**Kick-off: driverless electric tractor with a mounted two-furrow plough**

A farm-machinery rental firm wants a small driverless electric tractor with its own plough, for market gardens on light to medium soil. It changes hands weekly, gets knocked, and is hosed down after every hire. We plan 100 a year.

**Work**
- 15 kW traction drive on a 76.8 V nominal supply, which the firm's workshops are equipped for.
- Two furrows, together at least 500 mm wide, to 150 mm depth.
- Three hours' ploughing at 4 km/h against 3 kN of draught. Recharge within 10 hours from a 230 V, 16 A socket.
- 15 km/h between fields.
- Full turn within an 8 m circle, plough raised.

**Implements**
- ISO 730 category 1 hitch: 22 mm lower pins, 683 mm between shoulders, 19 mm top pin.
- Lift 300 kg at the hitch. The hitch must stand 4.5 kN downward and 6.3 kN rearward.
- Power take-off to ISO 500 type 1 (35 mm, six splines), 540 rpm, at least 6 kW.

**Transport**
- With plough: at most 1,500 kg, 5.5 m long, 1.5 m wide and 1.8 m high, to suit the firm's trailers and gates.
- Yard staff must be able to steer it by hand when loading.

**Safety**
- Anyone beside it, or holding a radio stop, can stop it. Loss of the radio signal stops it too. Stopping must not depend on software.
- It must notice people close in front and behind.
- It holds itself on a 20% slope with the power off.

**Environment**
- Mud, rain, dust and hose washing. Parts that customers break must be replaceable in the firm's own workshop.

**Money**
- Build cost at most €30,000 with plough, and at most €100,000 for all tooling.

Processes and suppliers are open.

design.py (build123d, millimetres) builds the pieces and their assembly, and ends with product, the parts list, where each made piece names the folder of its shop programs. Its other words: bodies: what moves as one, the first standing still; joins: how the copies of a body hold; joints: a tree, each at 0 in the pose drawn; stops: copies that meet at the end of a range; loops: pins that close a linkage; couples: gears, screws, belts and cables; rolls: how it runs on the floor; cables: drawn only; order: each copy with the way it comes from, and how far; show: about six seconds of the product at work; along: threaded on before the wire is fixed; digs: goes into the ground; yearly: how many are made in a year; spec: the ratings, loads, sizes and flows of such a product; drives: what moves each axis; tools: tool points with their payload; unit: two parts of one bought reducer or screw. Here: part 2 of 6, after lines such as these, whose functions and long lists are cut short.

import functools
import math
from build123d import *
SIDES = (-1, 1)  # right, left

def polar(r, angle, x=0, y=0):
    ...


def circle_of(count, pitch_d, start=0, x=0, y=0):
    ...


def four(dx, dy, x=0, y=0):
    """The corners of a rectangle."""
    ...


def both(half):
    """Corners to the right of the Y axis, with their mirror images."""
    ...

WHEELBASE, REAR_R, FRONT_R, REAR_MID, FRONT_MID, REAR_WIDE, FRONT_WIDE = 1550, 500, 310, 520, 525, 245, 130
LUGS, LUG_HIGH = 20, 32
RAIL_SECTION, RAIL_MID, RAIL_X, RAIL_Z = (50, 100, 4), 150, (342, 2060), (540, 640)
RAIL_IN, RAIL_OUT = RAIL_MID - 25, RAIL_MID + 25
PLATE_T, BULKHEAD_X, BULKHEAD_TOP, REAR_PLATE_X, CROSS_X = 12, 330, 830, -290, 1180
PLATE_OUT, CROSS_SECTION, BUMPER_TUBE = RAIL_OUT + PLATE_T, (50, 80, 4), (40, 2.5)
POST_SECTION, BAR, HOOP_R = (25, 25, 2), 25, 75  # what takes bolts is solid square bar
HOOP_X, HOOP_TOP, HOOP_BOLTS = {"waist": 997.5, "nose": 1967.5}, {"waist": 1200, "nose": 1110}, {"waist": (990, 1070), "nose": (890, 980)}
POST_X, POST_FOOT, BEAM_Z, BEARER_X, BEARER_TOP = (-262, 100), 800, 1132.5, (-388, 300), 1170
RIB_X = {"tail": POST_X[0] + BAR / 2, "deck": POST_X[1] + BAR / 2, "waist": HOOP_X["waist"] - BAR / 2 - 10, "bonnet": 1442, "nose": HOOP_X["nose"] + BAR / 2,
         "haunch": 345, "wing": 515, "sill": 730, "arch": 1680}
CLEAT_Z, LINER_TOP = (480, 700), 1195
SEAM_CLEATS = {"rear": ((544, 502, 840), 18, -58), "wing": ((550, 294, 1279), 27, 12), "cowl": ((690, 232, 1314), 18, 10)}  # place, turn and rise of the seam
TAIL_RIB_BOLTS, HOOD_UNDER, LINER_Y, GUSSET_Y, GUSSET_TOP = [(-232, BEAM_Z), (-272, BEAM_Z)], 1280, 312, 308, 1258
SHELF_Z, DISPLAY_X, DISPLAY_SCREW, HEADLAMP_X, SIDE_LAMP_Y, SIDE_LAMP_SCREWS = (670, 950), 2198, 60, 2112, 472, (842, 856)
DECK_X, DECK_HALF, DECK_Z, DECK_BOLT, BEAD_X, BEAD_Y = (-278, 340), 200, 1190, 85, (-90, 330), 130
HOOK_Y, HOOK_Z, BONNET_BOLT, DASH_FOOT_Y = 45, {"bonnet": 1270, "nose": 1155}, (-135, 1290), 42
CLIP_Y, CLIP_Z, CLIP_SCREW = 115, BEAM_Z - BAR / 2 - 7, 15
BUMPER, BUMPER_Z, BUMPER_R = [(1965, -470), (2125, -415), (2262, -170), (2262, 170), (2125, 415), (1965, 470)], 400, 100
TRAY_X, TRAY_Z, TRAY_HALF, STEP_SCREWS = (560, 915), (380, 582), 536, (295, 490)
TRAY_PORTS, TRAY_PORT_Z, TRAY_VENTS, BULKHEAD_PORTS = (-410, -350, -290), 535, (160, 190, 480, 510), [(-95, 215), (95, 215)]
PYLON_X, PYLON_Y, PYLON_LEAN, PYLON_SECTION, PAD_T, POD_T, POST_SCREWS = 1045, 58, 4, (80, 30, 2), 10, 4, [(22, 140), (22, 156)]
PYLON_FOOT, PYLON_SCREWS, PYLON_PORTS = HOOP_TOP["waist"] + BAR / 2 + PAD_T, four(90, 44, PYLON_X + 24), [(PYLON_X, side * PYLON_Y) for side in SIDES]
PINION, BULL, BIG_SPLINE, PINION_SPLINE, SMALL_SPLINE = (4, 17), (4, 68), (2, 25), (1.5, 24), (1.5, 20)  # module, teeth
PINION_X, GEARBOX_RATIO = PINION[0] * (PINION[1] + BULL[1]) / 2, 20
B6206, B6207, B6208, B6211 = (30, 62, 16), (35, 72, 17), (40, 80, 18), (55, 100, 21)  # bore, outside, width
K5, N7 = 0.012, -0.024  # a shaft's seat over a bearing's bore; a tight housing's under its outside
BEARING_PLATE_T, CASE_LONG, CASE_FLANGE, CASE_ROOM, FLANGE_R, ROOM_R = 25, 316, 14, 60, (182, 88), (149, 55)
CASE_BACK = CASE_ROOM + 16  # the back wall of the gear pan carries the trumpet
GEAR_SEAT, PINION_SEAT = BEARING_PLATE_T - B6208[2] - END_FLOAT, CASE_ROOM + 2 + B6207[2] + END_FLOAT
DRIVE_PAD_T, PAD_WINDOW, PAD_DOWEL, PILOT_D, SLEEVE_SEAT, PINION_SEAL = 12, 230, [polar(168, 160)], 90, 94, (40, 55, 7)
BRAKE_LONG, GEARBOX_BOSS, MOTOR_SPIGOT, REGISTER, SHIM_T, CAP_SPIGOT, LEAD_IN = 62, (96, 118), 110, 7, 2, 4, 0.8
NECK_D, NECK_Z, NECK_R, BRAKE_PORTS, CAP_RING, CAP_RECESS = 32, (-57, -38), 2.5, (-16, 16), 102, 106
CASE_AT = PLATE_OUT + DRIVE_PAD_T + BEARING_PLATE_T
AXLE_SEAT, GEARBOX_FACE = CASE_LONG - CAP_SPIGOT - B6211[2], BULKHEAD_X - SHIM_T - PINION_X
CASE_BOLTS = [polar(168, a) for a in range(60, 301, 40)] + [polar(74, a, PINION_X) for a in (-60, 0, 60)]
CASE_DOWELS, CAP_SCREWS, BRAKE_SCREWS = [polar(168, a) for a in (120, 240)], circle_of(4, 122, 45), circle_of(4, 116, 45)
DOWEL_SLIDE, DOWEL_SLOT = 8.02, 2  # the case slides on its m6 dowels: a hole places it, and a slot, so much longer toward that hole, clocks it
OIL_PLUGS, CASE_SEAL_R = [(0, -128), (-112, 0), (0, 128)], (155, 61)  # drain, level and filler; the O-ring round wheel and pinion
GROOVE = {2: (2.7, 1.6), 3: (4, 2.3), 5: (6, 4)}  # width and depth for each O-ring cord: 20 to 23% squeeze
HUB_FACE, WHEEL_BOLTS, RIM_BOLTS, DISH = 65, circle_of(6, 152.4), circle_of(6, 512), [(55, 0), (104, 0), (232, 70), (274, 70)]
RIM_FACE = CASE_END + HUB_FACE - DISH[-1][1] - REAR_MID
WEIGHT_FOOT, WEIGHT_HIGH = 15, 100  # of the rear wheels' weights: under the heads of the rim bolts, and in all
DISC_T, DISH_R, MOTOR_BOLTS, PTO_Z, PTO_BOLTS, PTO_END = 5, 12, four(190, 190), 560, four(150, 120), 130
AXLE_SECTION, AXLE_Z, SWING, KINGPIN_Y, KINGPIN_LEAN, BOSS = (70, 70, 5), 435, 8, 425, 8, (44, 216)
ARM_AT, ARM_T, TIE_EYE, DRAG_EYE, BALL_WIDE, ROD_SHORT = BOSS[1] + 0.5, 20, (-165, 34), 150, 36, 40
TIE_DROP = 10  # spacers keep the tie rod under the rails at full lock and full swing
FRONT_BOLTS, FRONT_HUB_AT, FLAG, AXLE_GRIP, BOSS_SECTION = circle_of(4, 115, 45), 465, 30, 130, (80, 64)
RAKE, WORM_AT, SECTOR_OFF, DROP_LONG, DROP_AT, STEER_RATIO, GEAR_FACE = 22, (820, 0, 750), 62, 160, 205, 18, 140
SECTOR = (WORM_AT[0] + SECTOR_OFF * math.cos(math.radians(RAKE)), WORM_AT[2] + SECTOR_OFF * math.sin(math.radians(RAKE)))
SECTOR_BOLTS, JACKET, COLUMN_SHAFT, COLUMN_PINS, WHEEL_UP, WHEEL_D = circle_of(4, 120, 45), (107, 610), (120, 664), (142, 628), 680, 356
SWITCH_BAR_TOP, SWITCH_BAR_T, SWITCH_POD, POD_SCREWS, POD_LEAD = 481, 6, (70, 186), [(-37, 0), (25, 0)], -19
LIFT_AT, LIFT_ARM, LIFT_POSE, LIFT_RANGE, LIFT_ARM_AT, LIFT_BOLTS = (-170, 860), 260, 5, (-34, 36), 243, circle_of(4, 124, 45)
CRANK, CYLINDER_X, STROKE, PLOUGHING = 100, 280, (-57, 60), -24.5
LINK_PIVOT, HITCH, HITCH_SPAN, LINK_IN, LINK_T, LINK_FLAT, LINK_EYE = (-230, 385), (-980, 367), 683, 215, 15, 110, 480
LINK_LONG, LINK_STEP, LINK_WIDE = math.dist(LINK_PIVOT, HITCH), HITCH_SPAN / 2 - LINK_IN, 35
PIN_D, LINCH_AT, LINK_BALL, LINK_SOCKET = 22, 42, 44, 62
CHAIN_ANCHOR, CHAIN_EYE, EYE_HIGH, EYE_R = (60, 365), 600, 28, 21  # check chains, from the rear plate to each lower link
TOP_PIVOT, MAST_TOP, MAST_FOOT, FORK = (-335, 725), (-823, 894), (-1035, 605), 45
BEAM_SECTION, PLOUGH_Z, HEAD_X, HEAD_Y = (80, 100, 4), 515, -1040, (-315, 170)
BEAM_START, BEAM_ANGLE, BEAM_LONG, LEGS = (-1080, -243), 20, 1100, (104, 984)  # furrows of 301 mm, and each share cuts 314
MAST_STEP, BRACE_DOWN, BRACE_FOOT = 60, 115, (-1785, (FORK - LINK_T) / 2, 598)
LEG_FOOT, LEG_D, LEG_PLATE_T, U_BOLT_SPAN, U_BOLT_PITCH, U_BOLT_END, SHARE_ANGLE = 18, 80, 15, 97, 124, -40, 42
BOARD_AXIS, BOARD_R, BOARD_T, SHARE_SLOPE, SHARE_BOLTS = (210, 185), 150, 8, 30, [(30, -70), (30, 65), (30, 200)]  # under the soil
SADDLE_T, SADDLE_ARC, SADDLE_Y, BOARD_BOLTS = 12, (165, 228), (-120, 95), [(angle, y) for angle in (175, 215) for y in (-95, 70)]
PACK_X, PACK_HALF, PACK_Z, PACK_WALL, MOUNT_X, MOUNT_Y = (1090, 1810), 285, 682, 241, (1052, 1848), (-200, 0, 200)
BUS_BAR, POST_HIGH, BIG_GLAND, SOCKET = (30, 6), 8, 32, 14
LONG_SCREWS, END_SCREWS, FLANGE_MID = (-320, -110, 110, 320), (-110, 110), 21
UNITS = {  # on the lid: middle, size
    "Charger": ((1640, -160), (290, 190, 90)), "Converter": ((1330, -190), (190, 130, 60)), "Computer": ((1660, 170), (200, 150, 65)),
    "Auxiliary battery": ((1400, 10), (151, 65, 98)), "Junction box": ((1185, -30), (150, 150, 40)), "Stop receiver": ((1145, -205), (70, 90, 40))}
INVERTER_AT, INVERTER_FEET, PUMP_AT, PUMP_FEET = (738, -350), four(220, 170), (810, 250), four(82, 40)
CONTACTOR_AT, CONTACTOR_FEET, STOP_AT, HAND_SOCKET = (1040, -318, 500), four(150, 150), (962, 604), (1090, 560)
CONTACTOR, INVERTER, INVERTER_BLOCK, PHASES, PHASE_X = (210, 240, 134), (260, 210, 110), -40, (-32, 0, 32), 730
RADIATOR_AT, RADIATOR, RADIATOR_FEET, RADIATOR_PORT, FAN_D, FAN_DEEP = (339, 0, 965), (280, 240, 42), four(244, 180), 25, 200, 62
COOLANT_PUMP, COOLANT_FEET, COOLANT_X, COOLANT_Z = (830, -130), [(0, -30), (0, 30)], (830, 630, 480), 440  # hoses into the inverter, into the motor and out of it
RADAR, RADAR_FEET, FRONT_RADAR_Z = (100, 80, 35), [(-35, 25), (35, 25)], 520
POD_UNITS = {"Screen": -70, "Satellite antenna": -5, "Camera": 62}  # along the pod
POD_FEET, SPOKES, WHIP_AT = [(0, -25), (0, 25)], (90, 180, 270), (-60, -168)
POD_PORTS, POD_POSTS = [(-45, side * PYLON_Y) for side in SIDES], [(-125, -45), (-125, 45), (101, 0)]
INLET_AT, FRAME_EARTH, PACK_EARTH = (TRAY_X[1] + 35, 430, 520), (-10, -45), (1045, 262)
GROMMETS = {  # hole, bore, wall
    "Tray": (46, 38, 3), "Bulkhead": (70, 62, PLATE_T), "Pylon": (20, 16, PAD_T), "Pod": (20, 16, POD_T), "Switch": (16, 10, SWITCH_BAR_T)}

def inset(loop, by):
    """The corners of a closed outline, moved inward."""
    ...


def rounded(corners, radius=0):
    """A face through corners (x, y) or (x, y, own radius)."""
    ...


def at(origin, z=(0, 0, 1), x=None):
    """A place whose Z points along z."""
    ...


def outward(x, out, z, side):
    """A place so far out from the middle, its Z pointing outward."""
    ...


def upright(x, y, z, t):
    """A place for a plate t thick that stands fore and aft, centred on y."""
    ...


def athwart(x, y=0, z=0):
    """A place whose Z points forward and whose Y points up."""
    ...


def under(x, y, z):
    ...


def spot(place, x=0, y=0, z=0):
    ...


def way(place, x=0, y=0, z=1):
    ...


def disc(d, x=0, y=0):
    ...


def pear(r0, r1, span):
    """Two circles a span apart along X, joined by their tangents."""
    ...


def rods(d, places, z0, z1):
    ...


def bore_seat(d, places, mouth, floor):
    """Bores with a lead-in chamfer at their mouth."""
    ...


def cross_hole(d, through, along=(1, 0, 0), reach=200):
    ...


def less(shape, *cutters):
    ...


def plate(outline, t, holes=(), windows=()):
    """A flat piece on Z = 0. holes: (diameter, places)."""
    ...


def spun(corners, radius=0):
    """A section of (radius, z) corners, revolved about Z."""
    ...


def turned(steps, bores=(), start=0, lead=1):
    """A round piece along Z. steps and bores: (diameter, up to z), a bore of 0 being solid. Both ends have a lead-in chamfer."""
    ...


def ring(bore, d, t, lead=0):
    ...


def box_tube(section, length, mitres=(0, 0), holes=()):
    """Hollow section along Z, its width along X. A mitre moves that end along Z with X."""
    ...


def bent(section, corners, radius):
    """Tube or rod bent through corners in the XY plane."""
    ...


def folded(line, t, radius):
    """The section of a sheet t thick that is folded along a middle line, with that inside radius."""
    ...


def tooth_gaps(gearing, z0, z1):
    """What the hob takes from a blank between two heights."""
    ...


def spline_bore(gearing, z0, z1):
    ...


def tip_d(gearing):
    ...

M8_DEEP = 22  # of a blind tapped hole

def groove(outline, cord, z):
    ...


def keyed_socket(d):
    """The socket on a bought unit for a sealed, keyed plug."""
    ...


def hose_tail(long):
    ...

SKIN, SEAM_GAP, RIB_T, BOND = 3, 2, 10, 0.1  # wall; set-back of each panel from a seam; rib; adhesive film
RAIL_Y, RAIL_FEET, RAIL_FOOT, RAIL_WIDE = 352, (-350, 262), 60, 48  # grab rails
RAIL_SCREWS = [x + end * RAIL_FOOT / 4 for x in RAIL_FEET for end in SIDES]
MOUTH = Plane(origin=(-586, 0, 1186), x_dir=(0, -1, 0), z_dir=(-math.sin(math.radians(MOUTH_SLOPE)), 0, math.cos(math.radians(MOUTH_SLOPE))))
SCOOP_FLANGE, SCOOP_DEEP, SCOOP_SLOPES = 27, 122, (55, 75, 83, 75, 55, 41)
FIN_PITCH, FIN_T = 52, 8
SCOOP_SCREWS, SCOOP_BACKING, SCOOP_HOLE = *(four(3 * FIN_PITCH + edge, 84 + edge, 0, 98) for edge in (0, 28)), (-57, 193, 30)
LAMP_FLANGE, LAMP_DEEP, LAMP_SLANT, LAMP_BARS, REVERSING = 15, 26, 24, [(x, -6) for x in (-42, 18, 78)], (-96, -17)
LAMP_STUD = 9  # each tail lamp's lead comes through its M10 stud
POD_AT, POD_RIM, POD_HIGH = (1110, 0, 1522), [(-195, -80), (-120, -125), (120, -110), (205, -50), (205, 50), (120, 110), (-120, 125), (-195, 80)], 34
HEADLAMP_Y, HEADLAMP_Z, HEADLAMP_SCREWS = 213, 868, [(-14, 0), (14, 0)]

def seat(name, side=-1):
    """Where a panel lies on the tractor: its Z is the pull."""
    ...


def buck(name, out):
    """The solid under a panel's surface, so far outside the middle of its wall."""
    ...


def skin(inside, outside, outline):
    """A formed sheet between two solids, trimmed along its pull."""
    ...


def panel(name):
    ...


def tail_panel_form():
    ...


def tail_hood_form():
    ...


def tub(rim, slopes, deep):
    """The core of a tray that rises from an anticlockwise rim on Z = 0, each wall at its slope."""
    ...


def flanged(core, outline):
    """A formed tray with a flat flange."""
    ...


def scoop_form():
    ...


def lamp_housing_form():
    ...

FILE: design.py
def pod_cap_form():
    return tub(inset(POD_RIM, 8), (45, 45, 30, 22, 30, 45, 45, 45), POD_HIGH), rounded(POD_RIM, 16)


def rib(place, runs, inner, holes=()):
    """A plate whose edge follows the inside of the shell. runs: (panel, from, to), anticlockwise on the plate; inner: the corners that close it."""
    lines, relief = [], {}
    for name, a, b in runs:
        inside, to_panel = max(buck(name, -SKIN / 2).faces(), key=lambda f: min(v.Z for v in f.vertices())), seat(name).location.inverse() * place
        a, b = Vector(a), Vector(b)
        out, count = Vector(b.Y - a.Y, a.X - b.X).normalized(), max(round((b - a).length / 20), 4)

        def reach(p, z):
            start = spot(to_panel, p.X, p.Y, z)
            return min(((hit - start).dot(way(to_panel, *out)) for hit, _ in inside.find_intersection_points(Axis(start, way(to_panel, *out)))), key=abs)
        lines.append([p + out * (min(reach(p, 0), reach(p, RIB_T)) - BOND) for p in (a + (b - a) * (k / count) for k in range(count + 1))])
        relief.update({tuple(p): p - out * 8 for p in lines[-1][::count]})  # the edge steps back under each seam
    with BuildSketch(mode=Mode.PRIVATE) as outline:
        with BuildLine():
            for line, following in zip(lines, lines[1:] + [None]):
                Spline(line)
                start = (following or lines[0])[0]
                Polyline(line[-1], relief[tuple(line[-1])], *([] if following else inner), relief[tuple(start)], start)
        make_face()
    return plate(outline.sketch.face(), RIB_T, holes)


def make_right_flank():
    return panel("flank")


def make_left_flank():
    return mirror(panel("flank"), Plane.XZ)


def make_right_band():
    return panel("band")


def make_left_band():
    return mirror(panel("band"), Plane.XZ)


def make_right_cheek():
    return panel("cheek")


def make_left_cheek():
    return mirror(panel("cheek"), Plane.XZ)


def make_right_front_arch():
    return panel("front arch")


def make_left_front_arch():
    return mirror(panel("front arch"), Plane.XZ)


def make_right_rear_arch():
    return panel("rear arch")


def make_left_rear_arch():
    return mirror(panel("rear arch"), Plane.XZ)


def make_right_deck_wing():
    return panel("deck wing")


def make_left_deck_wing():
    return mirror(panel("deck wing"), Plane.XZ)


def make_bonnet():
    return panel("bonnet")


def make_nose():
    return panel("nose")


def make_light_guide():
    return panel("light guide")


def make_dash():
    return panel("dash")


def make_tail_panel():
    return skin(*tail_panel_form())


def make_tail_hood():
    return skin(*tail_hood_form())


def make_scoop():
    return less(flanged(*scoop_form()), *(SCOOP_FLOOR * hole for hole in rods(6.6, SCOOP_SCREWS, -1, SKIN + 1)), cross_hole(14, SCOOP_HOLE, (0, *polar(1, 90 - SCOOP_SLOPES[2])), 10))


def make_scoop_backing():
    """It stiffens the scoop's floor under the fins."""
    return plate(rounded(SCOOP_BACKING, 10), 6, [(6, SCOOP_SCREWS)], [rounded(inset(SCOOP_SCREWS, 14), 10)])


def make_scoop_fin():
    return plate(rounded([(10, 0, 0), (172, 0, 0), (162, 34, 8), (45, 22, 20)]), FIN_T)


def make_left_lamp_housing():
    return less(flanged(*lamp_housing_form()), *rods(10.5, [REVERSING, *LAMP_BARS], 0, 50))


def make_right_lamp_housing():
    return mirror(make_left_lamp_housing(), Plane.YZ)


def make_tail_light_bar():
    with BuildPart() as part:
        extrude(Plane.YZ * rounded([(-14, 0, 0), (14, 0, 0), (37, 33, 5), (12, 46, 20), (-39, 42, 5)]), 17, both=True)
        with Locations((0, 0, 48)):
            Box(4, 80, 30, mode=Mode.SUBTRACT)
        extrude(disc(10), -LAMP_STUD)
    return part.part


def make_reversing_lamp():
    """Its ribbed reflector runs along X, into the corner of the housing."""
    with BuildPart() as part:
        add(spun([(0, -LAMP_STUD), (5, -LAMP_STUD), (5, 0), (10, 0), (20, 24), (14, 34), (0, 38)]))
        extrude(Pos(0, 0, 14) * rounded([(0, -17), (36, -10), (50, -3), (50, 3), (36, 10), (0, 17)]), 4)
        for y, long in ((-8, 35), (0, 49), (8, 35)):
            extrude(Pos(long / 2, y, 18) * rounded(four(long, 4), 1.5), 5)
    return part.part


def make_lamp_trim():
    return plate(rounded([(-16, 0, 0), (16, 0, 0), (30, 30, 4), (12, 40, 15), (-32, 36, 4)]), RIB_T)


def make_pod_cap():
    return flanged(*pod_cap_form())


def make_tail_rib():
    inner = [(-462, 1150), (-372, 1150), (-372, 1178), (-332, 1178), (-332, 1116), (-212, 1116), (-212, 1198), (-60, 1198), (-60, HOOD_UNDER), (-170, HOOD_UNDER), (-250, 1225)]
    return rib(athwart(RIB_X["tail"]), [("deck wing", (-292, 1245), (-400, 1240)), ("band", (-418, 1240), (-472, 1226)), ("flank", (-480, 1214), (-490, 1168)),
                                        ("rear arch", (-498, 1152), (-508, 1138))], inner, [(9, TAIL_RIB_BOLTS)])


def make_deck_rib():
    inner = [(-500, 1116), (-372, 1116), (-372, 1178), (-332, 1178), (-332, 1116), (-212, 1116), (-212, 1160)]
    return rib(athwart(RIB_X["deck"]), [("deck wing", (-318, 1228), (-398, 1235)), ("band", (-418, 1234), (-482, 1206)), ("flank", (-494, 1192), (-514, 1148)),
                                        ("rear arch", (-526, 1130), (-552, 1106))], inner, [(9, TAIL_RIB_BOLTS)])


def on_liner(foot):
    """The edge of a rib that butts on the arch liner."""
    return [(-LINER_Y - SKIN / 2, z) for z in (foot, LINER_TOP + 2)]


def make_haunch_rib():
    return rib(athwart(RIB_X["haunch"]), [("deck wing", (-324, 1221), (-373, 1241)), ("band", (-392, 1241), (-482, 1197)), ("flank", (-491, 1180), (-522, 1048)),
                                          ("rear arch", (-526, 1026), (-555, 994))], [(-520, 990), *on_liner(1090)])


def make_wing_rib():
    return rib(athwart(RIB_X["wing"]), [("band", (-322, 1271), (-450, 1203)), ("flank", (-465, 1186), (-505, 896))], [(-470, 896), *on_liner(1020)])


def make_sill_rib():
    return rib(athwart(RIB_X["sill"]), [("band", (-233, 1318), (-376, 1248)), ("flank", (-394, 1232), (-473, 770)), ("front arch", (-479, 748), (-489, 668))],
               [(-450, 668), *on_liner(780), (-275, 1262)])


def make_waist_rib():
    inner = [(-400, 715), (-290, 960), (-130, 960), (-130, 1235), (-105, 1260)]
    return rib(athwart(RIB_X["waist"]), [("dash", (-112, 1330), (-154, 1330)), ("bonnet", (-174, 1344), (-194, 1342)), ("band", (-214, 1340), (-326, 1290)),
                                         ("flank", (-335, 1265), (-452, 790)), ("front arch", (-460, 760), (-468, 715))], inner, [(9, [BONNET_BOLT, *((-RAIL_MID, z) for z in HOOP_BOLTS["waist"])])])


def make_bonnet_rib():
    inner = [(-440, 815), (-400, 1000), (-300, 1150), (-200, 1245), (-70, HOOK_Z["bonnet"]), (-1, HOOK_Z["bonnet"])]
    return rib(athwart(RIB_X["bonnet"]), [("bonnet", (-4, 1335), (-226, 1320)), ("band", (-250, 1315), (-352, 1262)), ("flank", (-365, 1238), (-497, 892)),
                                          ("front arch", (-498, 870), (-500, 826))], inner, [(6.6, [(-SIDE_LAMP_Y, z) for z in SIDE_LAMP_SCREWS])])


def make_arch_rib():
    return rib(athwart(RIB_X["arch"]), [("band", (-258, 1266), (-350, 1211)), ("flank", (-362, 1192), (-508, 888)), ("front arch", (-509, 868), (-556, 796))],
               [(-500, 800), (-465, 880), (-410, 1020), (-325, 1160), (-260, 1225)])


def make_nose_rib():
    inner = [(-390, 660), (-330, 860), (-130, 860), (-130, 1020), (-60, HOOK_Z["nose"]), (-1, HOOK_Z["nose"])]
    return rib(athwart(RIB_X["nose"]), [("bonnet", (-6, 1195), (-240, 1160)), ("band", (-275, 1135), (-378, 1035)), ("cheek", (-395, 1005), (-448, 660))], inner,
               [(9, [(-RAIL_MID, z) for z in HOOP_BOLTS["nose"]])])


def make_upper_cleat():
    """It ties the front arch and the flank to the nose rib."""
    return rib(Pos(0, 0, CLEAT_Z[1]), [("front arch", (1788, -539), (1810, -506)), ("flank", (1842, -497), (1928, -477))], [(RIB_X["nose"], -440), (RIB_X["nose"], -400), (1830, -455), (1775, -505)])


def make_lower_cleat():
    """It ties the feet of the front arch and the flank to the cheek."""
    return rib(Pos(0, 0, CLEAT_Z[0]), [("front arch", (1933, -491), (1949, -475)), ("flank", (1968, -469), (2011, -447)), ("cheek", (2031, -440), (2110, -368))], [(2085, -345), (2000, -410), (1935, -450)])


def seam_cleats(name):
    """The places of a right and a left cleat that stand square to a seam."""
    (x, y, z), turn, rise = SEAM_CLEATS[name]
    right, left = (Pos(x, side * y, z) * Rot(0, 0, -side * turn) * Rot(0, -rise, 0) for side in SIDES)
    return [right * athwart(0), left * at((RIB_T, 0, 0), (-1, 0, 0), (0, -1, 0))]


def make_rear_cleat():
    return rib(seam_cleats("rear")[0], [("flank", (-3, 80), (3, 10)), ("rear arch", (-6, -8), (-20, -36))], [(25, -20), (25, 75)])


def make_wing_cleat():
    return rib(seam_cleats("wing")[0], [("deck wing", (30, -18), (3, -4)), ("band", (-8, -3), (-60, -17))], [(-50, -40), (15, -35)])


def make_cowl_cleat():
    return rib(seam_cleats("cowl")[0], [("deck wing", (27, -14), (3, -4)), ("band", (-10, -4), (-60, -16))], [(-50, -38), (15, -32)])


def make_rib_splice():
    return plate(rounded(four(260, 44, 0, HOOK_Z["bonnet"] + 24), 5), RIB_T)


def bonnet_hook(name, tops):
    """Its ramped tongue slides back under a rib."""
    x, z = RIB_X[name] + RIB_T, HOOK_Z[name] - 0.4
    return rib(upright(0, HOOK_Y, 0, RIB_T), [("bonnet", (x + 80, tops[0]), (x + 10, tops[1]))], [(x + 10, z + 3), (x - 20, z - 6), (x - 20, z - 25), (x + 35, z - 25)])


def make_rear_hook():
    return bonnet_hook("bonnet", (1325, 1333))


def make_front_hook():
    return bonnet_hook("nose", (1163, 1196))


def make_bonnet_lug():
    y, z = BONNET_BOLT
    return rib(athwart(RIB_X["waist"] + RIB_T), [("bonnet", (-172, 1344), (-198, 1342))], [(-198, z - 16), (y + 16, z - 16), (y + 16, z + 16), (-164, z + 16)], [(9, [BONNET_BOLT])])


def make_dash_lug():
    y, z = BONNET_BOLT
    return rib(athwart(RIB_X["waist"] - RIB_T), [("dash", (-110, 1330), (-148, 1330))], [(y - 18, z - 16), (y + 18, z - 16)], [(9, [BONNET_BOLT])])


def make_dash_foot():
    """It stands on the switch bar."""
    return rib(COLUMN * upright(0, DASH_FOOT_Y, 0, RIB_T), [("dash", (32, 526), (-32, 526))], [(-28, SWITCH_BAR_TOP), (28, SWITCH_BAR_TOP)])


def make_display_shelf():
    back = RIB_X["nose"] + RIB_T
    return rib(Pos(0, 0, SHELF_Z[0]), [("cheek", (2010, -435), (2150, -290)), ("nose", (2172, -250), (2245, -8))], [(2150, -8), (2120, -220), (back, -385), (back, -435)],
               [(6.6, [(DISPLAY_X, -DISPLAY_SCREW)])])


def make_lamp_shelf():
    back = RIB_X["nose"] + RIB_T
    return rib(Pos(0, 0, SHELF_Z[1]), [("cheek", (2005, -388), (2092, -320)), ("nose", (2118, -285), (2235, -8))], [(2130, -8), (back, -150), (back, -385)],
               [(6.6, [(HEADLAMP_X + x, -HEADLAMP_Y) for x, _ in HEADLAMP_SCREWS])])


def make_arch_liner():
    rear, front = RIB_X["deck"] + RIB_T, RIB_X["waist"]
    return plate(rounded([(rear, LINER_TOP), (rear, 930, 20), (380, 850, 60), (540, 670, 40), (front, 700, 10), (front, LINER_TOP)]), SKIN)


def make_tail_gusset():
    front = RIB_X["tail"]
    return plate(rounded([(front, 1180), (front, 1232), (-312, 1240), (-316, GUSSET_TOP), (-416, GUSSET_TOP - 3.7), (-416, 1232)]), RIB_T)


def make_grab_rail():
    return less(grab_rail_casting(0), *rods(8, [(x, 0) for x in RAIL_SCREWS], BEARER_TOP, BEARER_TOP + M8_DEEP))


def grab_rail_casting(stock):
    (rear, front), half, foot = RAIL_FEET, RAIL_FOOT / 2, BEARER_TOP - 30
    side = [(rear - half, foot, 0), (rear - half, 1258, 40), (-300, 1332, 45), (120, 1324, 200), (front + half, 1256, 30), (front + half, foot, 0),
            (front - half, foot, 0), (front - half, 1240, 12), (108, 1292, 150), (-272, 1300, 20), (rear + half, 1255, 14), (rear + half, foot, 0)]
    face = [(*p, r and r + (1 if k > 5 else -1)) for k, (p, (_, _, r)) in enumerate(zip(inset([c[:2] for c in side], 1), side))]
    with BuildPart(mode=Mode.PRIVATE) as part:
        loft([Plane.XZ.offset(y) * rounded(face if y else side) for y in (-RAIL_WIDE / 2, 0, RAIL_WIDE / 2)], ruled=True)
        fillet([e for e in part.edges() if abs(e.center().Y) > RAIL_WIDE / 2 - 0.1 and e.center().Z > foot + 5], 10)
        for side in SIDES if stock else [0]:
            split(bisect_by=Plane(origin=(0, 0, BEARER_TOP - stock), z_dir=(0, side / 35, 1)), keep=Keep.TOP)
    return part.part


# ---------------------------------------------------------------- places that several pieces share
def kingpin(side):
    return at((WHEELBASE, side * KINGPIN_Y, FRONT_R), (0, -side * math.tan(math.radians(KINGPIN_LEAN)), 1))


def towards(a, b, y, side):
    """A place at (x, z) a, its X pointing to b and its Z outward."""
    return at((a[0], y, a[1]), (0, side, 0), (b[0] - a[0], 0, b[1] - a[1]))


def lift_arm(side):
    return towards(LIFT_AT, polar(LIFT_ARM, 180 - LIFT_POSE, *LIFT_AT), side * LIFT_ARM_AT, side)


def lower_link(side):
    return towards(LINK_PIVOT, HITCH, side * (LINK_IN + 0.5 + LINK_WIDE / 2), side)


def mast_bar(side):
    return towards(MAST_TOP, MAST_FOOT, side * (FORK + PLATE_T) / 2, side)


def rod_ends(a, b):
    """The two ends of a rod between the balls at a and b: Z runs along the rod, X along the ball's bolt."""
    return [at(p.position, q.position - p.position, tuple(way(p))) for p, q in ((a, b), (b, a))]


def leg_top(along):
    return Pos(*polar(along, 180 - BEAM_ANGLE, *BEAM_START), PLOUGH_Z - 50) * Rot(0, 0, -BEAM_ANGLE)


def plough_body(along):
    """On the ground under a leg: X square to the share's edge, Y along it."""
    return Pos(*polar(along, 180 - BEAM_ANGLE, *BEAM_START), 0) * Rot(0, 0, SHARE_ANGLE - 90)


def half_ribs(name, ahead=0):
    return [athwart(RIB_X[name] + ahead), at((RIB_X[name] + ahead + RIB_T, 0, 0), (-1, 0, 0), (0, -1, 0))]


def unit_ears(name):
    return [(side * (UNITS[name][1][0] / 2 + 10), 0) for side in SIDES]


COLUMN = Pos(WORM_AT) * Rot(0, -RAKE, 0)
SECTOR_IN_GEAR = COLUMN.inverse() * outward(SECTOR[0], 0, SECTOR[1], 1)
DROP_ARM = towards(SECTOR, (SECTOR[0], 0), DROP_AT, 1)
LINK_SLANT = math.degrees(math.atan2(LINK_STEP, LINK_LONG - 2 * LINK_FLAT))
LINK_MIDDLE = Pos(LINK_FLAT, 0, 0) * Rot(0, -LINK_SLANT, 0)
TIE_BALLS = [kingpin(side) * under(TIE_EYE[0], -side * TIE_EYE[1], ARM_AT - TIE_DROP - BALL_WIDE / 2) for side in SIDES]
DRAG_BALLS = [DROP_ARM * Pos(DROP_LONG, 0, ARM_T + BALL_WIDE / 2), kingpin(1) * Pos(0, -DRAG_EYE, ARM_AT + ARM_T + BALL_WIDE / 2)]
LIFT_BALLS = [[lift_arm(side) * Pos(LIFT_ARM, 0, ARM_T + BALL_WIDE / 2), lower_link(side) * LINK_MIDDLE * Pos(LINK_EYE - LINK_FLAT, 0, (LINK_T + BALL_WIDE) / 2)] for side in SIDES]
BALL_PAIRS = [TIE_BALLS, DRAG_BALLS, *LIFT_BALLS]
BALLS, BALL_PLATES = [ball for pair in BALL_PAIRS for ball in pair], [ARM_T + TIE_DROP] * 2 + [ARM_T] * 2 + [ARM_T, LINK_T] * 2
ROD_ENDS = [end for pair in BALL_PAIRS for end in rod_ends(*pair)]
TOP_ENDS = rod_ends(outward(TOP_PIVOT[0], 0, TOP_PIVOT[1], 1), outward(MAST_TOP[0], 0, MAST_TOP[1], 1))
BUCKLE_ENDS = ROD_ENDS[4:] + TOP_ENDS  # of the lift rods and the top link: right-hand, then left-hand
CHAIN_EYES = [[at((REAR_PLATE_X, side * CHAIN_ANCHOR[0], CHAIN_ANCHOR[1]), (-1, 0, 0)), lower_link(side) * LINK_MIDDLE * under(CHAIN_EYE - LINK_FLAT, 0, -LINK_T / 2)] for side in SIDES]
BRACE_TOP = tuple(spot(mast_bar(1), BRACE_DOWN))[::2]
BRACE_LONG = math.dist(BRACE_TOP, BRACE_FOOT[::2])
BOARD_FOOT = polar(BOARD_R, 270 - SHARE_SLOPE, *BOARD_AXIS)
SHARE = Pos(BOARD_FOOT[0], 0, BOARD_FOOT[1]) * Rot(0, SHARE_SLOPE, 0)
BOARD_SEATS = [at((x, y, z), (BOARD_AXIS[0] - x, 0, BOARD_AXIS[1] - z), (0, 1, 0)) for angle, y in BOARD_BOLTS for x, z in [polar(BOARD_R, angle, *BOARD_AXIS)]]
SCOOP = MOUTH.location * Pos(0, 0, SKIN + BOND) * Rot(0, 180, 0)
SCOOP_FLOOR = Pos(0, SCOOP_FLANGE) * Rot(SCOOP_SLOPES[-1], 0, 0)
CROSS_PIN = Rot(0, 90, 0)
STOP_Z = AXLE_Z + 35 / math.cos(math.radians(SWING)) + (RAIL_MID + 15) * math.tan(math.radians(SWING))
BEAM_HALF = KINGPIN_Y - (AXLE_Z - FRONT_R) * math.tan(math.radians(KINGPIN_LEAN)) - 32 / math.cos(math.radians(KINGPIN_LEAN))
PYLON_LONG = (POD_AT[2] - POD_T - PYLON_FOOT - 6) / math.cos(math.radians(PYLON_LEAN))


def make_frame_rail():
    return box_tube(RAIL_SECTION, RAIL_X[1] - RAIL_X[0], holes=[cross_hole(8, (0, 0, 980))])  # vent


def make_cross_member():
    return box_tube(CROSS_SECTION, 2 * RAIL_IN, holes=[cross_hole(8, (0, 0, RAIL_IN))])  # vent


def make_side_plate():
    x, z = LIFT_AT
    outline = rounded([(-302, 312), (360, 312), (520, 545), (520, 635), (355, 850), (-90, 935), (x + 28, 935, 4), (x + 28, z, 0), (x - 28, z, 0), (x - 28, 935, 4), (-302, 935)], 20)
    shifted = lambda places, dx, dz: [(a + dx, b + dz) for a, b in places]
    return plate(outline, PLATE_T, [(75.2, [LIFT_AT]), (12, shifted(LIFT_BOLTS, x, z)), (14, shifted(CASE_BOLTS + PAD_DOWEL, 0, REAR_R)), (11, shifted(BRAKE_SCREWS, PINION_X, REAR_R)),
                                    (PILOT_D + 3, [(PINION_X, REAR_R)]), (35.2, [LINK_PIVOT]), (190, [(0, REAR_R)])], [rounded([(-40, 715), (250, 680), (250, 780), (-40, 780)], 25)])


def drive_pad_blank(t):
    return plate(pear(*FLANGE_R, PINION_X), t, [(PAD_WINDOW, [(-20, 0)]), (15, [(PINION_X + x, y) for x, y in BRAKE_SCREWS]), (PILOT_D - 6, [(PINION_X, 0)])])


def make_drive_pad():
    t = DRIVE_PAD_T
    return less(drive_pad_blank(t), *bore_seat(PILOT_D, [(PINION_X, 0)], t, 0), *rods(10, CASE_BOLTS, 0, t), *rods(8, PAD_DOWEL, 0, t))


def make_bulkhead():
    return plate(rounded(four(2 * RAIL_OUT, 480, 0, BULKHEAD_TOP - REAR_R - 240)), PLATE_T, [(MOTOR_SPIGOT + 4, [(0, 0)]), (16, MOTOR_BOLTS), (GROMMETS["Bulkhead"][0], BULKHEAD_PORTS)])


def make_bulkhead_rib():
    """Carries the lift cylinder's 50 kN across to the side plates."""
    return plate(rounded([(0, -RAIL_OUT), (70, -RAIL_OUT), (98, -60, 100), (98, 60, 100), (70, RAIL_OUT), (0, RAIL_OUT)]), 20)


def make_rear_plate():
    return plate(rounded(four(2 * RAIL_OUT, 440, 0, -5)), PLATE_T, [(90.4, [(0, 0)]), (13.5, PTO_BOLTS), (12, [(side * CHAIN_ANCHOR[0], CHAIN_ANCHOR[1] - PTO_Z) for side in SIDES])])


def make_front_plate():
    return plate(rounded(four(2 * RAIL_OUT + 20, 290, 0, 505), 12), 6, [(9, [(y, FRONT_RADAR_Z + z) for y, z in RADAR_FEET])])


def make_bumper_stay():
    nose = BUMPER[2][0]
    return plate(rounded([(RAIL_X[1] + 6, -30), (nose - 6, -24), (nose - 6, 24), (2200, 24), (RAIL_X[1] + 6, 110)]), 10, [(40.1, [(nose, 0)])])


def make_bumper():
    d, wall = BUMPER_TUBE
    return bent(disc(d) - disc(d - 2 * wall), BUMPER, BUMPER_R)


def make_cradle_plate():
    return plate(rounded(both([(45, -48, 30), (RAIL_IN, 105, 0), (RAIL_IN, RAIL_Z[1] - 10 - AXLE_Z, 0)])), 15, [(35, [(0, 0)]), (8, [(0, FLAG)])])


def make_swing_stop():
    return plate(rounded(four(30, RAIL_Z[0] - STOP_Z, 0, (RAIL_Z[0] - STOP_Z) / 2)), PLATE_T)


def lug(reach, wide, hole, t, *more):
    """An eye at the origin, on a foot at X = reach."""
    return plate(rounded([(reach, -wide / 2 - 8, 0), (reach, wide / 2 + 8, 0), (-wide / 2, wide / 2 - 4), (-wide / 2, 4 - wide / 2)], wide / 3), t, [(hole, [(0, 0)]), *more])


def make_cylinder_lug():
    return lug(BULKHEAD_X - CYLINDER_X, 70, 25, 15, (8, [(FLAG, 0)]))


def make_top_link_lug():
    return lug(REAR_PLATE_X - TOP_PIVOT[0], 60, 19.5, PLATE_T, (8, [(FLAG, 0)]))


def make_link_bar():
    end = LINK_IN + LINCH_AT + 16
    return less(turned([(PIN_D, -LINK_IN), (35, LINK_IN), (PIN_D, end)], start=-end), *(cross_hole(12, (0, 0, side * (LINK_IN + LINCH_AT))) for side in SIDES))


def hoop_line(name):
    return both([(RAIL_MID, RAIL_Z[1]), (RAIL_MID, HOOP_TOP[name])])


def hoop(name):
    return less(bent(rounded(four(BAR, BAR), 1), hoop_line(name), HOOP_R), *rods(9, [(side * RAIL_MID, z) for side in SIDES for z in HOOP_BOLTS[name]], -20, 20))


def make_waist_hoop():
    return hoop("waist")


def make_nose_hoop():
    return hoop("nose")


def make_deck_post():
    return box_tube(POST_SECTION, BEAM_Z - BAR / 2 - POST_FOOT)


def square_bar(length, *holes):
    return less(plate(rounded(four(BAR, BAR), 1), length), *holes)


def make_deck_beam():
    """Its Y points down."""
    half = RAIL_Y + BAR / 2
    return square_bar(2 * half, *(cross_hole(9, (0, 0, half + side * y)) for side in SIDES for y, _ in TAIL_RIB_BOLTS + RADAR_FEET[:1]),
                      *(cross_hole(9, (0, 0, half + side * DECK_BOLT), (0, 1, 0)) for side in SIDES),
                      *(cross_hole(5, (0, BAR / 2, half + side * (CLIP_Y + CLIP_SCREW)), (0, 1, 0), 12) for side in SIDES))


def make_rail_bearer():
    return square_bar(BEARER_X[1] - BEARER_X[0], *(cross_hole(9, (0, 0, x - BEARER_X[0]), (0, 1, 0)) for x in RAIL_SCREWS))


def make_deck_plate():
    drop, half = DECK_Z - BEAM_Z - BAR / 2, DECK_HALF - 1.5
    with BuildPart() as part:
        extrude(Plane.YZ.offset(DECK_X[0]) * folded([(-half, -drop), (-half, -1.5), (half, -1.5), (half, -drop)], 3, 4), DECK_X[1] - DECK_X[0] - 20, dir=(1, 0, 0))
        extrude(Plane.XZ * folded([(DECK_X[1] - 30, -1.5), (DECK_X[1], -1.5), (DECK_X[1], -drop)], 3, 4), DECK_HALF - 18, both=True)
        add(rods(9, [WHIP_AT, *((POST_X[1], side * DECK_BOLT) for side in SIDES)], -3, 0), mode=Mode.SUBTRACT)
    return part.part


def bead_section():
    return both([(16, 0), (16, 1), (6, 5)])


def make_deck_bead():  # bonded on, where a press would raise it in the sheet
    return plate(rounded(bead_section()), BEAD_X[1] - BEAD_X[0])


def make_deck_spacer():
    return ring(10, 16, DECK_Z - 3 - BEAM_Z - BAR / 2)


def step_screws():
    return [(x, side * y) for side in SIDES for x in (TRAY_X[0] + FLANGE_MID, TRAY_X[1] - FLANGE_MID) for y in STEP_SCREWS]


def make_belly_tray():
    (x0, x1), (z0, z1) = TRAY_X, TRAY_Z
    line = [(x0 + 34, z1 - 1.5), (x0 + 1.5, z1 - 1.5), (x0 + 1.5, z0 + 1.5), (x1 - 1.5, z0 + 1.5), (x1 - 1.5, z1 - 1.5), (x1 - 34, z1 - 1.5)]
    saddle = rounded(both([(RAIL_IN, z0 - 5), (RAIL_IN, RAIL_Z[0]), (RAIL_OUT, RAIL_Z[0]), (RAIL_OUT, z1 + 5)]))
    with BuildPart() as part:
        extrude(Plane.XZ * folded(line, 3, 3), TRAY_HALF, both=True)
        for x in (x0 - 1, x1 - 39):
            extrude(Plane.YZ.offset(x) * saddle, 40, dir=(1, 0, 0), mode=Mode.SUBTRACT)
        for y in (side * y for y in TRAY_VENTS for side in SIDES):
            extrude(Pos((x0 + x1) / 2, y, z0) * rounded(four(240, 10), 4), 3, mode=Mode.SUBTRACT)
        add([*rods(8.7, step_screws(), z1 - 3, z1), *(cross_hole(GROMMETS["Tray"][0], (x1, y, TRAY_PORT_Z), reach=10) for y in TRAY_PORTS)], mode=Mode.SUBTRACT)
        add(rods(9, [(x + a, y + b) for (x, y), feet in ((INVERTER_AT, INVERTER_FEET), (PUMP_AT, PUMP_FEET), (COOLANT_PUMP, COOLANT_FEET)) for a, b in feet], z0, z0 + 3), mode=Mode.SUBTRACT)
    return part.part


def make_step_cover():
    (x0, x1), (z0, z1), out = TRAY_X, TRAY_Z, TRAY_HALF + 5
    with BuildPart() as part:
        extrude(Plane.YZ * folded([(PLATE_OUT + 8, z1 + 1.5), (out, z1 + 1.5), (out + 14, z1 - 30), (out + 14, z0 + 55), (out, z0)], 3, 4.5), (x1 - x0) / 2, both=True)
        add(rods(6.6, [(side * ((x1 - x0) / 2 - FLANGE_MID), y) for y in STEP_SCREWS for side in SIDES], z1, z1 + 3), mode=Mode.SUBTRACT)
    return part.part


def make_contactor_shelf():
    x, y, z = CONTACTOR_AT
    with BuildPart() as part:
        extrude(Plane.YZ.offset(x) * folded([(y - 115, z - 2.5), (-RAIL_OUT - 2.5, z - 2.5), (-RAIL_OUT - 2.5, RAIL_Z[1] - 25)], 5, 6), 100, both=True)
        add(rods(9, [(x + a, y + b) for a, b in CONTACTOR_FEET], z - 5, z), mode=Mode.SUBTRACT)
    return part.part


def make_inlet_bracket():
    """It carries the mains inlet and the left stop button."""
    back, (x, z) = TRAY_X[1] - INLET_AT[0], (STOP_AT[0] - INLET_AT[0], STOP_AT[1] - INLET_AT[2])
    return plate(rounded([(back, -75, 0), (40, -55), (40, z + 28), (back + 18, z + 28), (back, 52, 0)], 12), 5, [(BIG_GLAND + 0.3, [(0, 0)]), (22.3, [(x, z)]), (5, [FRAME_EARTH])])


def make_radiator_plate():
    """It stands on the bulkhead, and shrouds the fan."""
    half, foot = RADIATOR[0] / 2 + 10, BULKHEAD_TOP - RADIATOR_AT[2]
    return plate(rounded(both([(half, foot, 0), (half, RADIATOR[1] / 2 + 5, 12)])), 6, [(FAN_D + 4, [(0, 0)]), (9, RADIATOR_FEET)])


def make_battery_bearer():
    return plate(rounded(four(50, 450), 8), PLATE_T, [(12, [(0, y) for y in MOUNT_Y])])


def make_steering_bracket():
    drop = RAIL_Z[1] - SECTOR[1]
    return plate(rounded([(-110, drop, 0), (80, drop, 0), (70, 70), (-70, 70)], 25), 10, [(60.4, [(0, 0)]), (11, SECTOR_BOLTS)])


def make_pylon_pad():
    return plate(rounded(four(140, 160, PYLON_X + 12), 8), PAD_T, [(8, PYLON_SCREWS), (GROMMETS["Pylon"][0], PYLON_PORTS)])


def make_pylon_foot():
    return plate(rounded(four(140, 160, PYLON_X + 12), 8), 6, [(9, PYLON_SCREWS), (25, PYLON_PORTS)])


def make_pylon_post():
    return box_tube(PYLON_SECTION, PYLON_LONG, (PYLON_LEAN, PYLON_LEAN), [cross_hole(3.5, (x, 0, z), (0, 1, 0)) for x, z in POST_SCREWS])


def make_pod_base():
    return plate(rounded(POD_RIM, 16), POD_T, [(GROMMETS["Pod"][0], POD_PORTS), (6.6, [(x, y) for x in POD_UNITS.values() for _, y in POD_FEET]), (4.5, POD_POSTS),
                                               (13, [(POD_UNITS[name], 0) for name in ("Screen", "Camera")])])


def make_pod_post():
    return ring(3.3, 14, POD_HIGH - BOND)


def make_traction_stator():
    """With its water jacket; Y points up."""
    spigot = PLATE_T + SHIM_T + REGISTER - 1
    with BuildPart() as part:
        extrude(rounded(four(226, 226), 16), 16)
        add(turned([(MOTOR_SPIGOT - 0.04, 0), (196, 30), (216, 320), (180, 350)], start=-spigot))
        with Locations((0, 115, 260)):
            Box(110, 50, 100)
        add([at((-80, COOLANT_Z - REAR_R, COOLANT_X[1] - RAIL_X[0]), (-1, 0, 0)) * hose_tail(45), at((-RADIATOR_PORT, 100, COOLANT_X[2] - RAIL_X[0]), (0, 1, 0)) * hose_tail(33)])
        add([*(Pos(y, 124, 310) * keyed_socket(24) for y in PHASES), at((-84, -20, 336), (-1, 0, 0)) * keyed_socket(16)])
        add([*rods(13.5, MOTOR_BOLTS, 0, 16), *rods(35.1, [(0, 0)], -spigot, 330), *rods(121, [(0, 0)], 39.8, 290.2)], mode=Mode.SUBTRACT)
    return part.part


def make_traction_rotor():
    return less(turned([(tip_d(SMALL_SPLINE), -20), (35, 40), (120, 290), (35, 325)], start=-64), tooth_gaps(SMALL_SPLINE, -64, -20))

def make_gearbox_case():
    """About the pinions' axis; its flange looks forward."""
    face = GEARBOX_FACE
    with BuildPart() as part:
        extrude(Plane.XZ * rounded([(-115, -125, 90), (face - 20, -105, 0), (face - 20, 120, 0), (-115, 135, 90)]), 95, both=True)
        add(outward(0, 0, 0, 1) * turned([(GEARBOX_BOSS[0] - 0.04, GEARBOX_BOSS[1])], start=-GEARBOX_BOSS[1]))
        extrude(Plane.YZ.offset(face - 26) * rounded(four(226, 226), 16), 26, dir=(1, 0, 0))
        add([athwart(face) * hole for hole in (*rods(12, MOTOR_BOLTS, -26, 0), *rods(55.2, [(0, 0)], -face + 20, 0), *bore_seat(MOTOR_SPIGOT, [(0, 0)], 0, -REGISTER))], mode=Mode.SUBTRACT)
        add([cross_hole(55.1, (0, 0, 0), (0, 1, 0)), *(cross_hole(76, (0, side * 11, 0), (0, 1, 0), 9.1) for side in SIDES), cross_hole(76, (50, 0, 0), reach=10.1)], mode=Mode.SUBTRACT)
    return part.part


def make_gearbox_shim():
    return plate(rounded(four(226, 226), 16), SHIM_T, [(MOTOR_SPIGOT + 2, [(0, 0)]), (14, MOTOR_BOLTS)])


def make_gearbox_input():
    end = GEARBOX_FACE - REGISTER
    return less(turned([(55, 40), (75, 60), (55, end)], start=37.6, lead=0), spline_bore(SMALL_SPLINE, end - 46, end))


def make_gearbox_output():
    end = GEARBOX_BOSS[1]
    return less(turned([(75, 20), (55, end)], start=2), spline_bore(PINION_SPLINE, end - 46, end))


def make_brake_body():
    """Z runs inward from the side plate, Y up."""
    with BuildPart() as part:
        add(turned([(140, BRAKE_LONG)], [(PILOT_D, 5), (56.1, 10), (96, 46), (56.1, BRAKE_LONG - REGISTER), (GEARBOX_BOSS[0], BRAKE_LONG)], lead=1.6))
        add([at((x, 60, 27), (0, 1, 0)) * hose_tail(22) for x in BRAKE_PORTS])
        add(rods(8, BRAKE_SCREWS, 0, M8_DEEP), mode=Mode.SUBTRACT)
    return part.part


def make_brake_hub():
    return less(turned([(56, 10.1), (95, 45.9), (56, 54)], start=6), spline_bore(PINION_SPLINE, 0, BRAKE_LONG))


def make_pilot_sleeve():
    """Z = 0 at the joint of case and bearing plate. It is pressed into the plate, and holds the pinion's inner bearing and seal."""
    seal = -B6208[2] - 3
    return turned([(PILOT_D - 0.04, -BEARING_PLATE_T), (SLEEVE_SEAT + 0.05, 0)], [(48, seal - PINION_SEAL[2]), (PINION_SEAL[1], seal), (70, -B6208[2]), (B6208[1] + 0.03, 0)], RAIL_OUT - 4 - CASE_AT)


def case_seal_line():
    return pear(*CASE_SEAL_R, PINION_X)


def make_bearing_plate():
    t = BEARING_PLATE_T
    return less(plate(pear(*FLANGE_R, PINION_X), t, [(11, CASE_BOLTS), (8, PAD_DOWEL)]), *rods(8, CASE_DOWELS, t - 15.5, t), groove(case_seal_line(), 3, t - GROOVE[3][1]),
                *bore_seat(B6208[1], [(0, 0)], t, GEAR_SEAT), *rods(66, [(0, 0)], t - B6208[2] - 2, t), *bore_seat(SLEEVE_SEAT, [(PINION_X, 0)], t, 0))


def drafted(r0, r1, z0, z1):
    """Two sections round wheel and pinion, with 2 degrees of draft from the first."""
    lean = 0.035 * abs(z1 - z0)
    return [Pos(0, 0, z0) * pear(r0, r1, PINION_X), Pos(0, 0, z1) * pear(r0 - lean, r1 - lean, PINION_X)]


def gear_room():
    with BuildPart(mode=Mode.PRIVATE) as part:
        loft(drafted(*ROOM_R, -10, CASE_ROOM), ruled=True)
        fillet(part.edges().group_by(Axis.Z)[-1], 4)
    return part.part


def drive_case_casting(stock):
    """The gear pan and the axle trumpet, with stock on both ends; the trumpet is still solid."""
    with BuildPart(mode=Mode.PRIVATE) as part:
        loft(drafted(157, 63, 0, CASE_BACK), ruled=True)
        fillet(part.edges().group_by(Axis.Z)[-1], 8)
        loft(drafted(*FLANGE_R, 0, CASE_FLANGE), ruled=True)
        fillet(part.faces().filter_by(Plane.XY).sort_by(Axis.Z)[1].inner_wires()[0].edges(), 2.5)
        if stock:
            loft(drafted(*(r + 0.035 * stock for r in FLANGE_R), -stock, 0), ruled=True)
        add(spun([(0, CASE_ROOM), (90, CASE_ROOM), (90, CASE_BACK), (77, CASE_BACK + 12, 12), (70, CASE_LONG), *([(70 - stock / 35, CASE_LONG + stock)] if stock else []), (0, CASE_LONG + stock)]))
        add(Pos(PINION_X, 0) * spun([(0, CASE_ROOM), (52.3, CASE_ROOM), (52.3, CASE_BACK), (49.4, CASE_BACK, 2.5), (48, CASE_ROOM + 32, 6), (0, CASE_ROOM + 32)]))
        add(gear_room(), mode=Mode.SUBTRACT)
    return part.part


def trumpet_core(prints):
    return spun([(0, CASE_ROOM - prints), (64, CASE_ROOM - prints), (64, CASE_ROOM + 20), (60, CASE_LONG - 58), (44, CASE_LONG - 36), (44, CASE_LONG + prints), (0, CASE_LONG + prints)])


def dowel_slot():
    with BuildSketch(mode=Mode.PRIVATE) as slot:
        with Locations(CASE_DOWELS[1]):
            SlotCenterToCenter(DOWEL_SLOT, DOWEL_SLIDE, rotation=90)
    return slot.sketch.face()


def make_drive_case():
    return less(drive_case_casting(0), trumpet_core(5), *bore_seat(B6211[1], [(0, 0)], CASE_LONG - GROOVE[2][1], AXLE_SEAT), *rods(8, CAP_SCREWS, CASE_LONG - M8_DEEP, CASE_LONG),
                *bore_seat(B6207[1], [(PINION_X, 0)], CASE_ROOM, PINION_SEAT), *rods(58, [(PINION_X, 0)], 0, PINION_SEAT + 2), *rods(CAP_RECESS, [(0, 0)], CASE_LONG - GROOVE[2][1], CASE_LONG),
                *rods(11, CASE_BOLTS, 0, CASE_FLANGE), *rods(DOWEL_SLIDE, CASE_DOWELS[:1], 0, CASE_FLANGE), Solid.extrude(dowel_slot(), (0, 0, CASE_FLANGE)),
                *rods(16, OIL_PLUGS, CASE_ROOM, CASE_BACK))


def make_pinion_shaft():
    """Z = 0 at the joint of case and bearing plate, as for the wheel shaft and its gear. The hob runs out in the neck."""
    (z0, z1), seat, end = NECK_Z, B6208[0] + K5, GEARBOX_BOSS[1] - 43 - CASE_AT
    blank = turned([(tip_d(PINION_SPLINE), z1), (seat, 0), (48, 4), (tip_d(PINION), 52), (44, CASE_ROOM + 2), (B6207[0] + K5, CASE_ROOM + 2 + B6207[2])], start=end)
    neck = spun([(NECK_D / 2, z0, NECK_R), (NECK_D / 2, z1, NECK_R), (seat / 2 - 1, z1), (seat / 2 + 1, z1 + 2), (seat / 2 + 1, z0)])
    return less(blank, neck, tooth_gaps(PINION_SPLINE, end, z0 + NECK_R), tooth_gaps(PINION, 4, 52))


def make_bull_gear():
    return less(turned([(tip_d(BULL), 50), (84, 70)], start=5), tooth_gaps(BULL, 5, 50), spline_bore(BIG_SPLINE, 5, 70), *rods(50, circle_of(6, 166), 5, 50))


def make_gear_collar():
    return ring(40.2, 52, 5)


def make_wheel_shaft():
    end, spline = CASE_LONG + HUB_FACE + 3, tip_d(BIG_SPLINE)
    blank = turned([(B6208[0] + K5, 5), (spline, 44), (44.5, 70), (65, AXLE_SEAT), (B6211[0] + K5, AXLE_SEAT + B6211[2] - 1), (44.5, CASE_LONG + 20), (spline, end)], [(0, end - 32), (16, end)], -B6208[2])
    return less(blank, tooth_gaps(BIG_SPLINE, 5, 44), tooth_gaps(BIG_SPLINE, CASE_LONG + 20, end))


def make_seal_cap():
    return less(turned([(B6211[1] - 0.05, 0), (139, 14)], [(89, 4), (95, 14)], -CAP_SPIGOT), *rods(9, CAP_SCREWS, 0, 14))


def lip_seal(bore, d, wide):  # drawn as it sits, without its oversize and garter spring
    return spun([(bore / 2, 0), (d / 2, 0), (d / 2, wide), (d / 2 - 2, wide), (d / 2 - 2, 2), (bore / 2 + 2, 2), (bore / 2 + 2, wide - 1), (bore / 2, wide - 1)])


def make_rear_hub():
    return less(turned([(75, HUB_FACE - 18), (188, HUB_FACE), (109.6, HUB_FACE + DISC_T)], start=-CAP_SPIGOT), spline_bore(BIG_SPLINE, -CAP_SPIGOT, 80), *rods(14, WHEEL_BOLTS, 0, 80),
                *rods(61.2, [(0, 0)], -CAP_SPIGOT, GROOVE[2][1] - CAP_SPIGOT))


def make_shaft_washer():
    return plate(disc(76), 8, [(17, [(0, 0)])])


def make_wheel_disc():
    """Z points inward from the hub's face."""
    lap = DISC_T / 2 * math.tan(math.atan2(DISH[2][1], DISH[2][0] - DISH[1][0]) / 2)
    with BuildPart() as part:
        revolve(Plane.XZ * folded([(r + lap * (k in (1, 2)), z - DISC_T / 2) for k, (r, z) in enumerate(DISH)], DISC_T, DISH_R), Axis.Z)
        add([*rods(15, WHEEL_BOLTS, -10, 10), *rods(13, RIM_BOLTS, 50, 80)], mode=Mode.SUBTRACT)
    return part.part


def make_wheel_spoke():
    return plate(rounded([(8, 0, 0), (136, 0, 0), (112, 44, 10), (8, 8, 3)]), 10)


def make_wheel_weight():
    """Z outward from the disc's flat rim; it is hollow over the spokes, and open over the wheel bolts."""
    top = WEIGHT_HIGH
    return less(spun([(238, 0), (277, 0), (273.5, top, 3), (110, top, 3), (111, 78), (232, 58)]), *rods(13, RIM_BOLTS, 0, WEIGHT_FOOT), *rods(26, RIM_BOLTS, WEIGHT_FOOT, top))


def make_rear_rim():
    """W8 x 24, Z outward from the tyre's middle, with the ring that takes the disc."""
    face = RIM_FACE
    half = [(284, 40), (305, 62), (305, 102), (330, 106), (330, 114), (326, 114), (326, 110), (301, 106), (301, 64), (280, 42)]
    section = [(r, -z) for r, z in half[::-1]] + half + [(280, face), (240, face), (240, face - 12), (280, face - 12)]
    return less(spun(section), *rods(12, RIM_BOLTS, face - 12, face))


def make_rear_tyre():
    crown, half = REAR_R - LUG_HIGH, REAR_WIDE / 2
    wall = [(305, 66, 0), (305, 102, 0), (331, 106, 0), (385, half + 5, 120), (crown, half - 10, 50)]
    bar = rounded([(-89, -12), (-35, -20), (39, 56), (76, half + 20), (22, half + 20), (-21, 62)])
    one = (Plane.YZ.offset(425) * Solid.extrude_taper(bar, (0, 0, 80), 7)) & rods(2 * REAR_R, [(0, 0)], -half, half)[0]
    for point, normal in (((REAR_R, 0, 48), (1, 0.06, 0.15)), ((REAR_R - 23, 46, half), (1, 0.09, 1))):
        one = one.split(Plane(origin=point, z_dir=normal), Keep.BOTTOM)
    with BuildPart() as part:
        add(spun([*wall, *((r, -z, k) for r, z, k in wall[::-1])]))
        add([Rot(0, 0, 180 * k / LUGS) * (one.mirror(Plane.XY) if k % 2 else one) for k in range(2 * LUGS)], clean=False)
    return part.part


def make_pto_motor():
    """Z points rearward from the inside of the rear plate."""
    with BuildPart() as part:
        add(turned([(170, -270), (190, -90), (160, 0), (90, PLATE_T)], start=-300))
        extrude(rounded(four(190, 170), 16), -30)
        add([*rods(12, PTO_BOLTS, -30, 0), *rods(45.1, [(0, 0)], -60, PLATE_T), *rods(80, [(0, 0)], -80.1, -59.9)], mode=Mode.SUBTRACT)
    return part.part


def make_pto_stub():
    """ISO 500 type 1: six parallel splines 8.6 wide and 76 long, 34.8 over 28.9, and the groove for the yoke's lock."""
    with BuildPart() as part:
        with Locations((0, 0, PTO_END - 38)), PolarLocations(9, 6):
            Box(18, 8.6, 76)
        add(turned([(80, PTO_END - 76), (28.9, PTO_END)], start=-80, lead=0))
        add(turned([(79, -60), (45, 24), (34.8, PTO_END)], start=-80, lead=2), mode=Mode.INTERSECT)
        with Locations((0, 0, PTO_END - 38)):
            Torus(29.4 / 2 + 6.8, 6.8, mode=Mode.SUBTRACT)
    return part.part
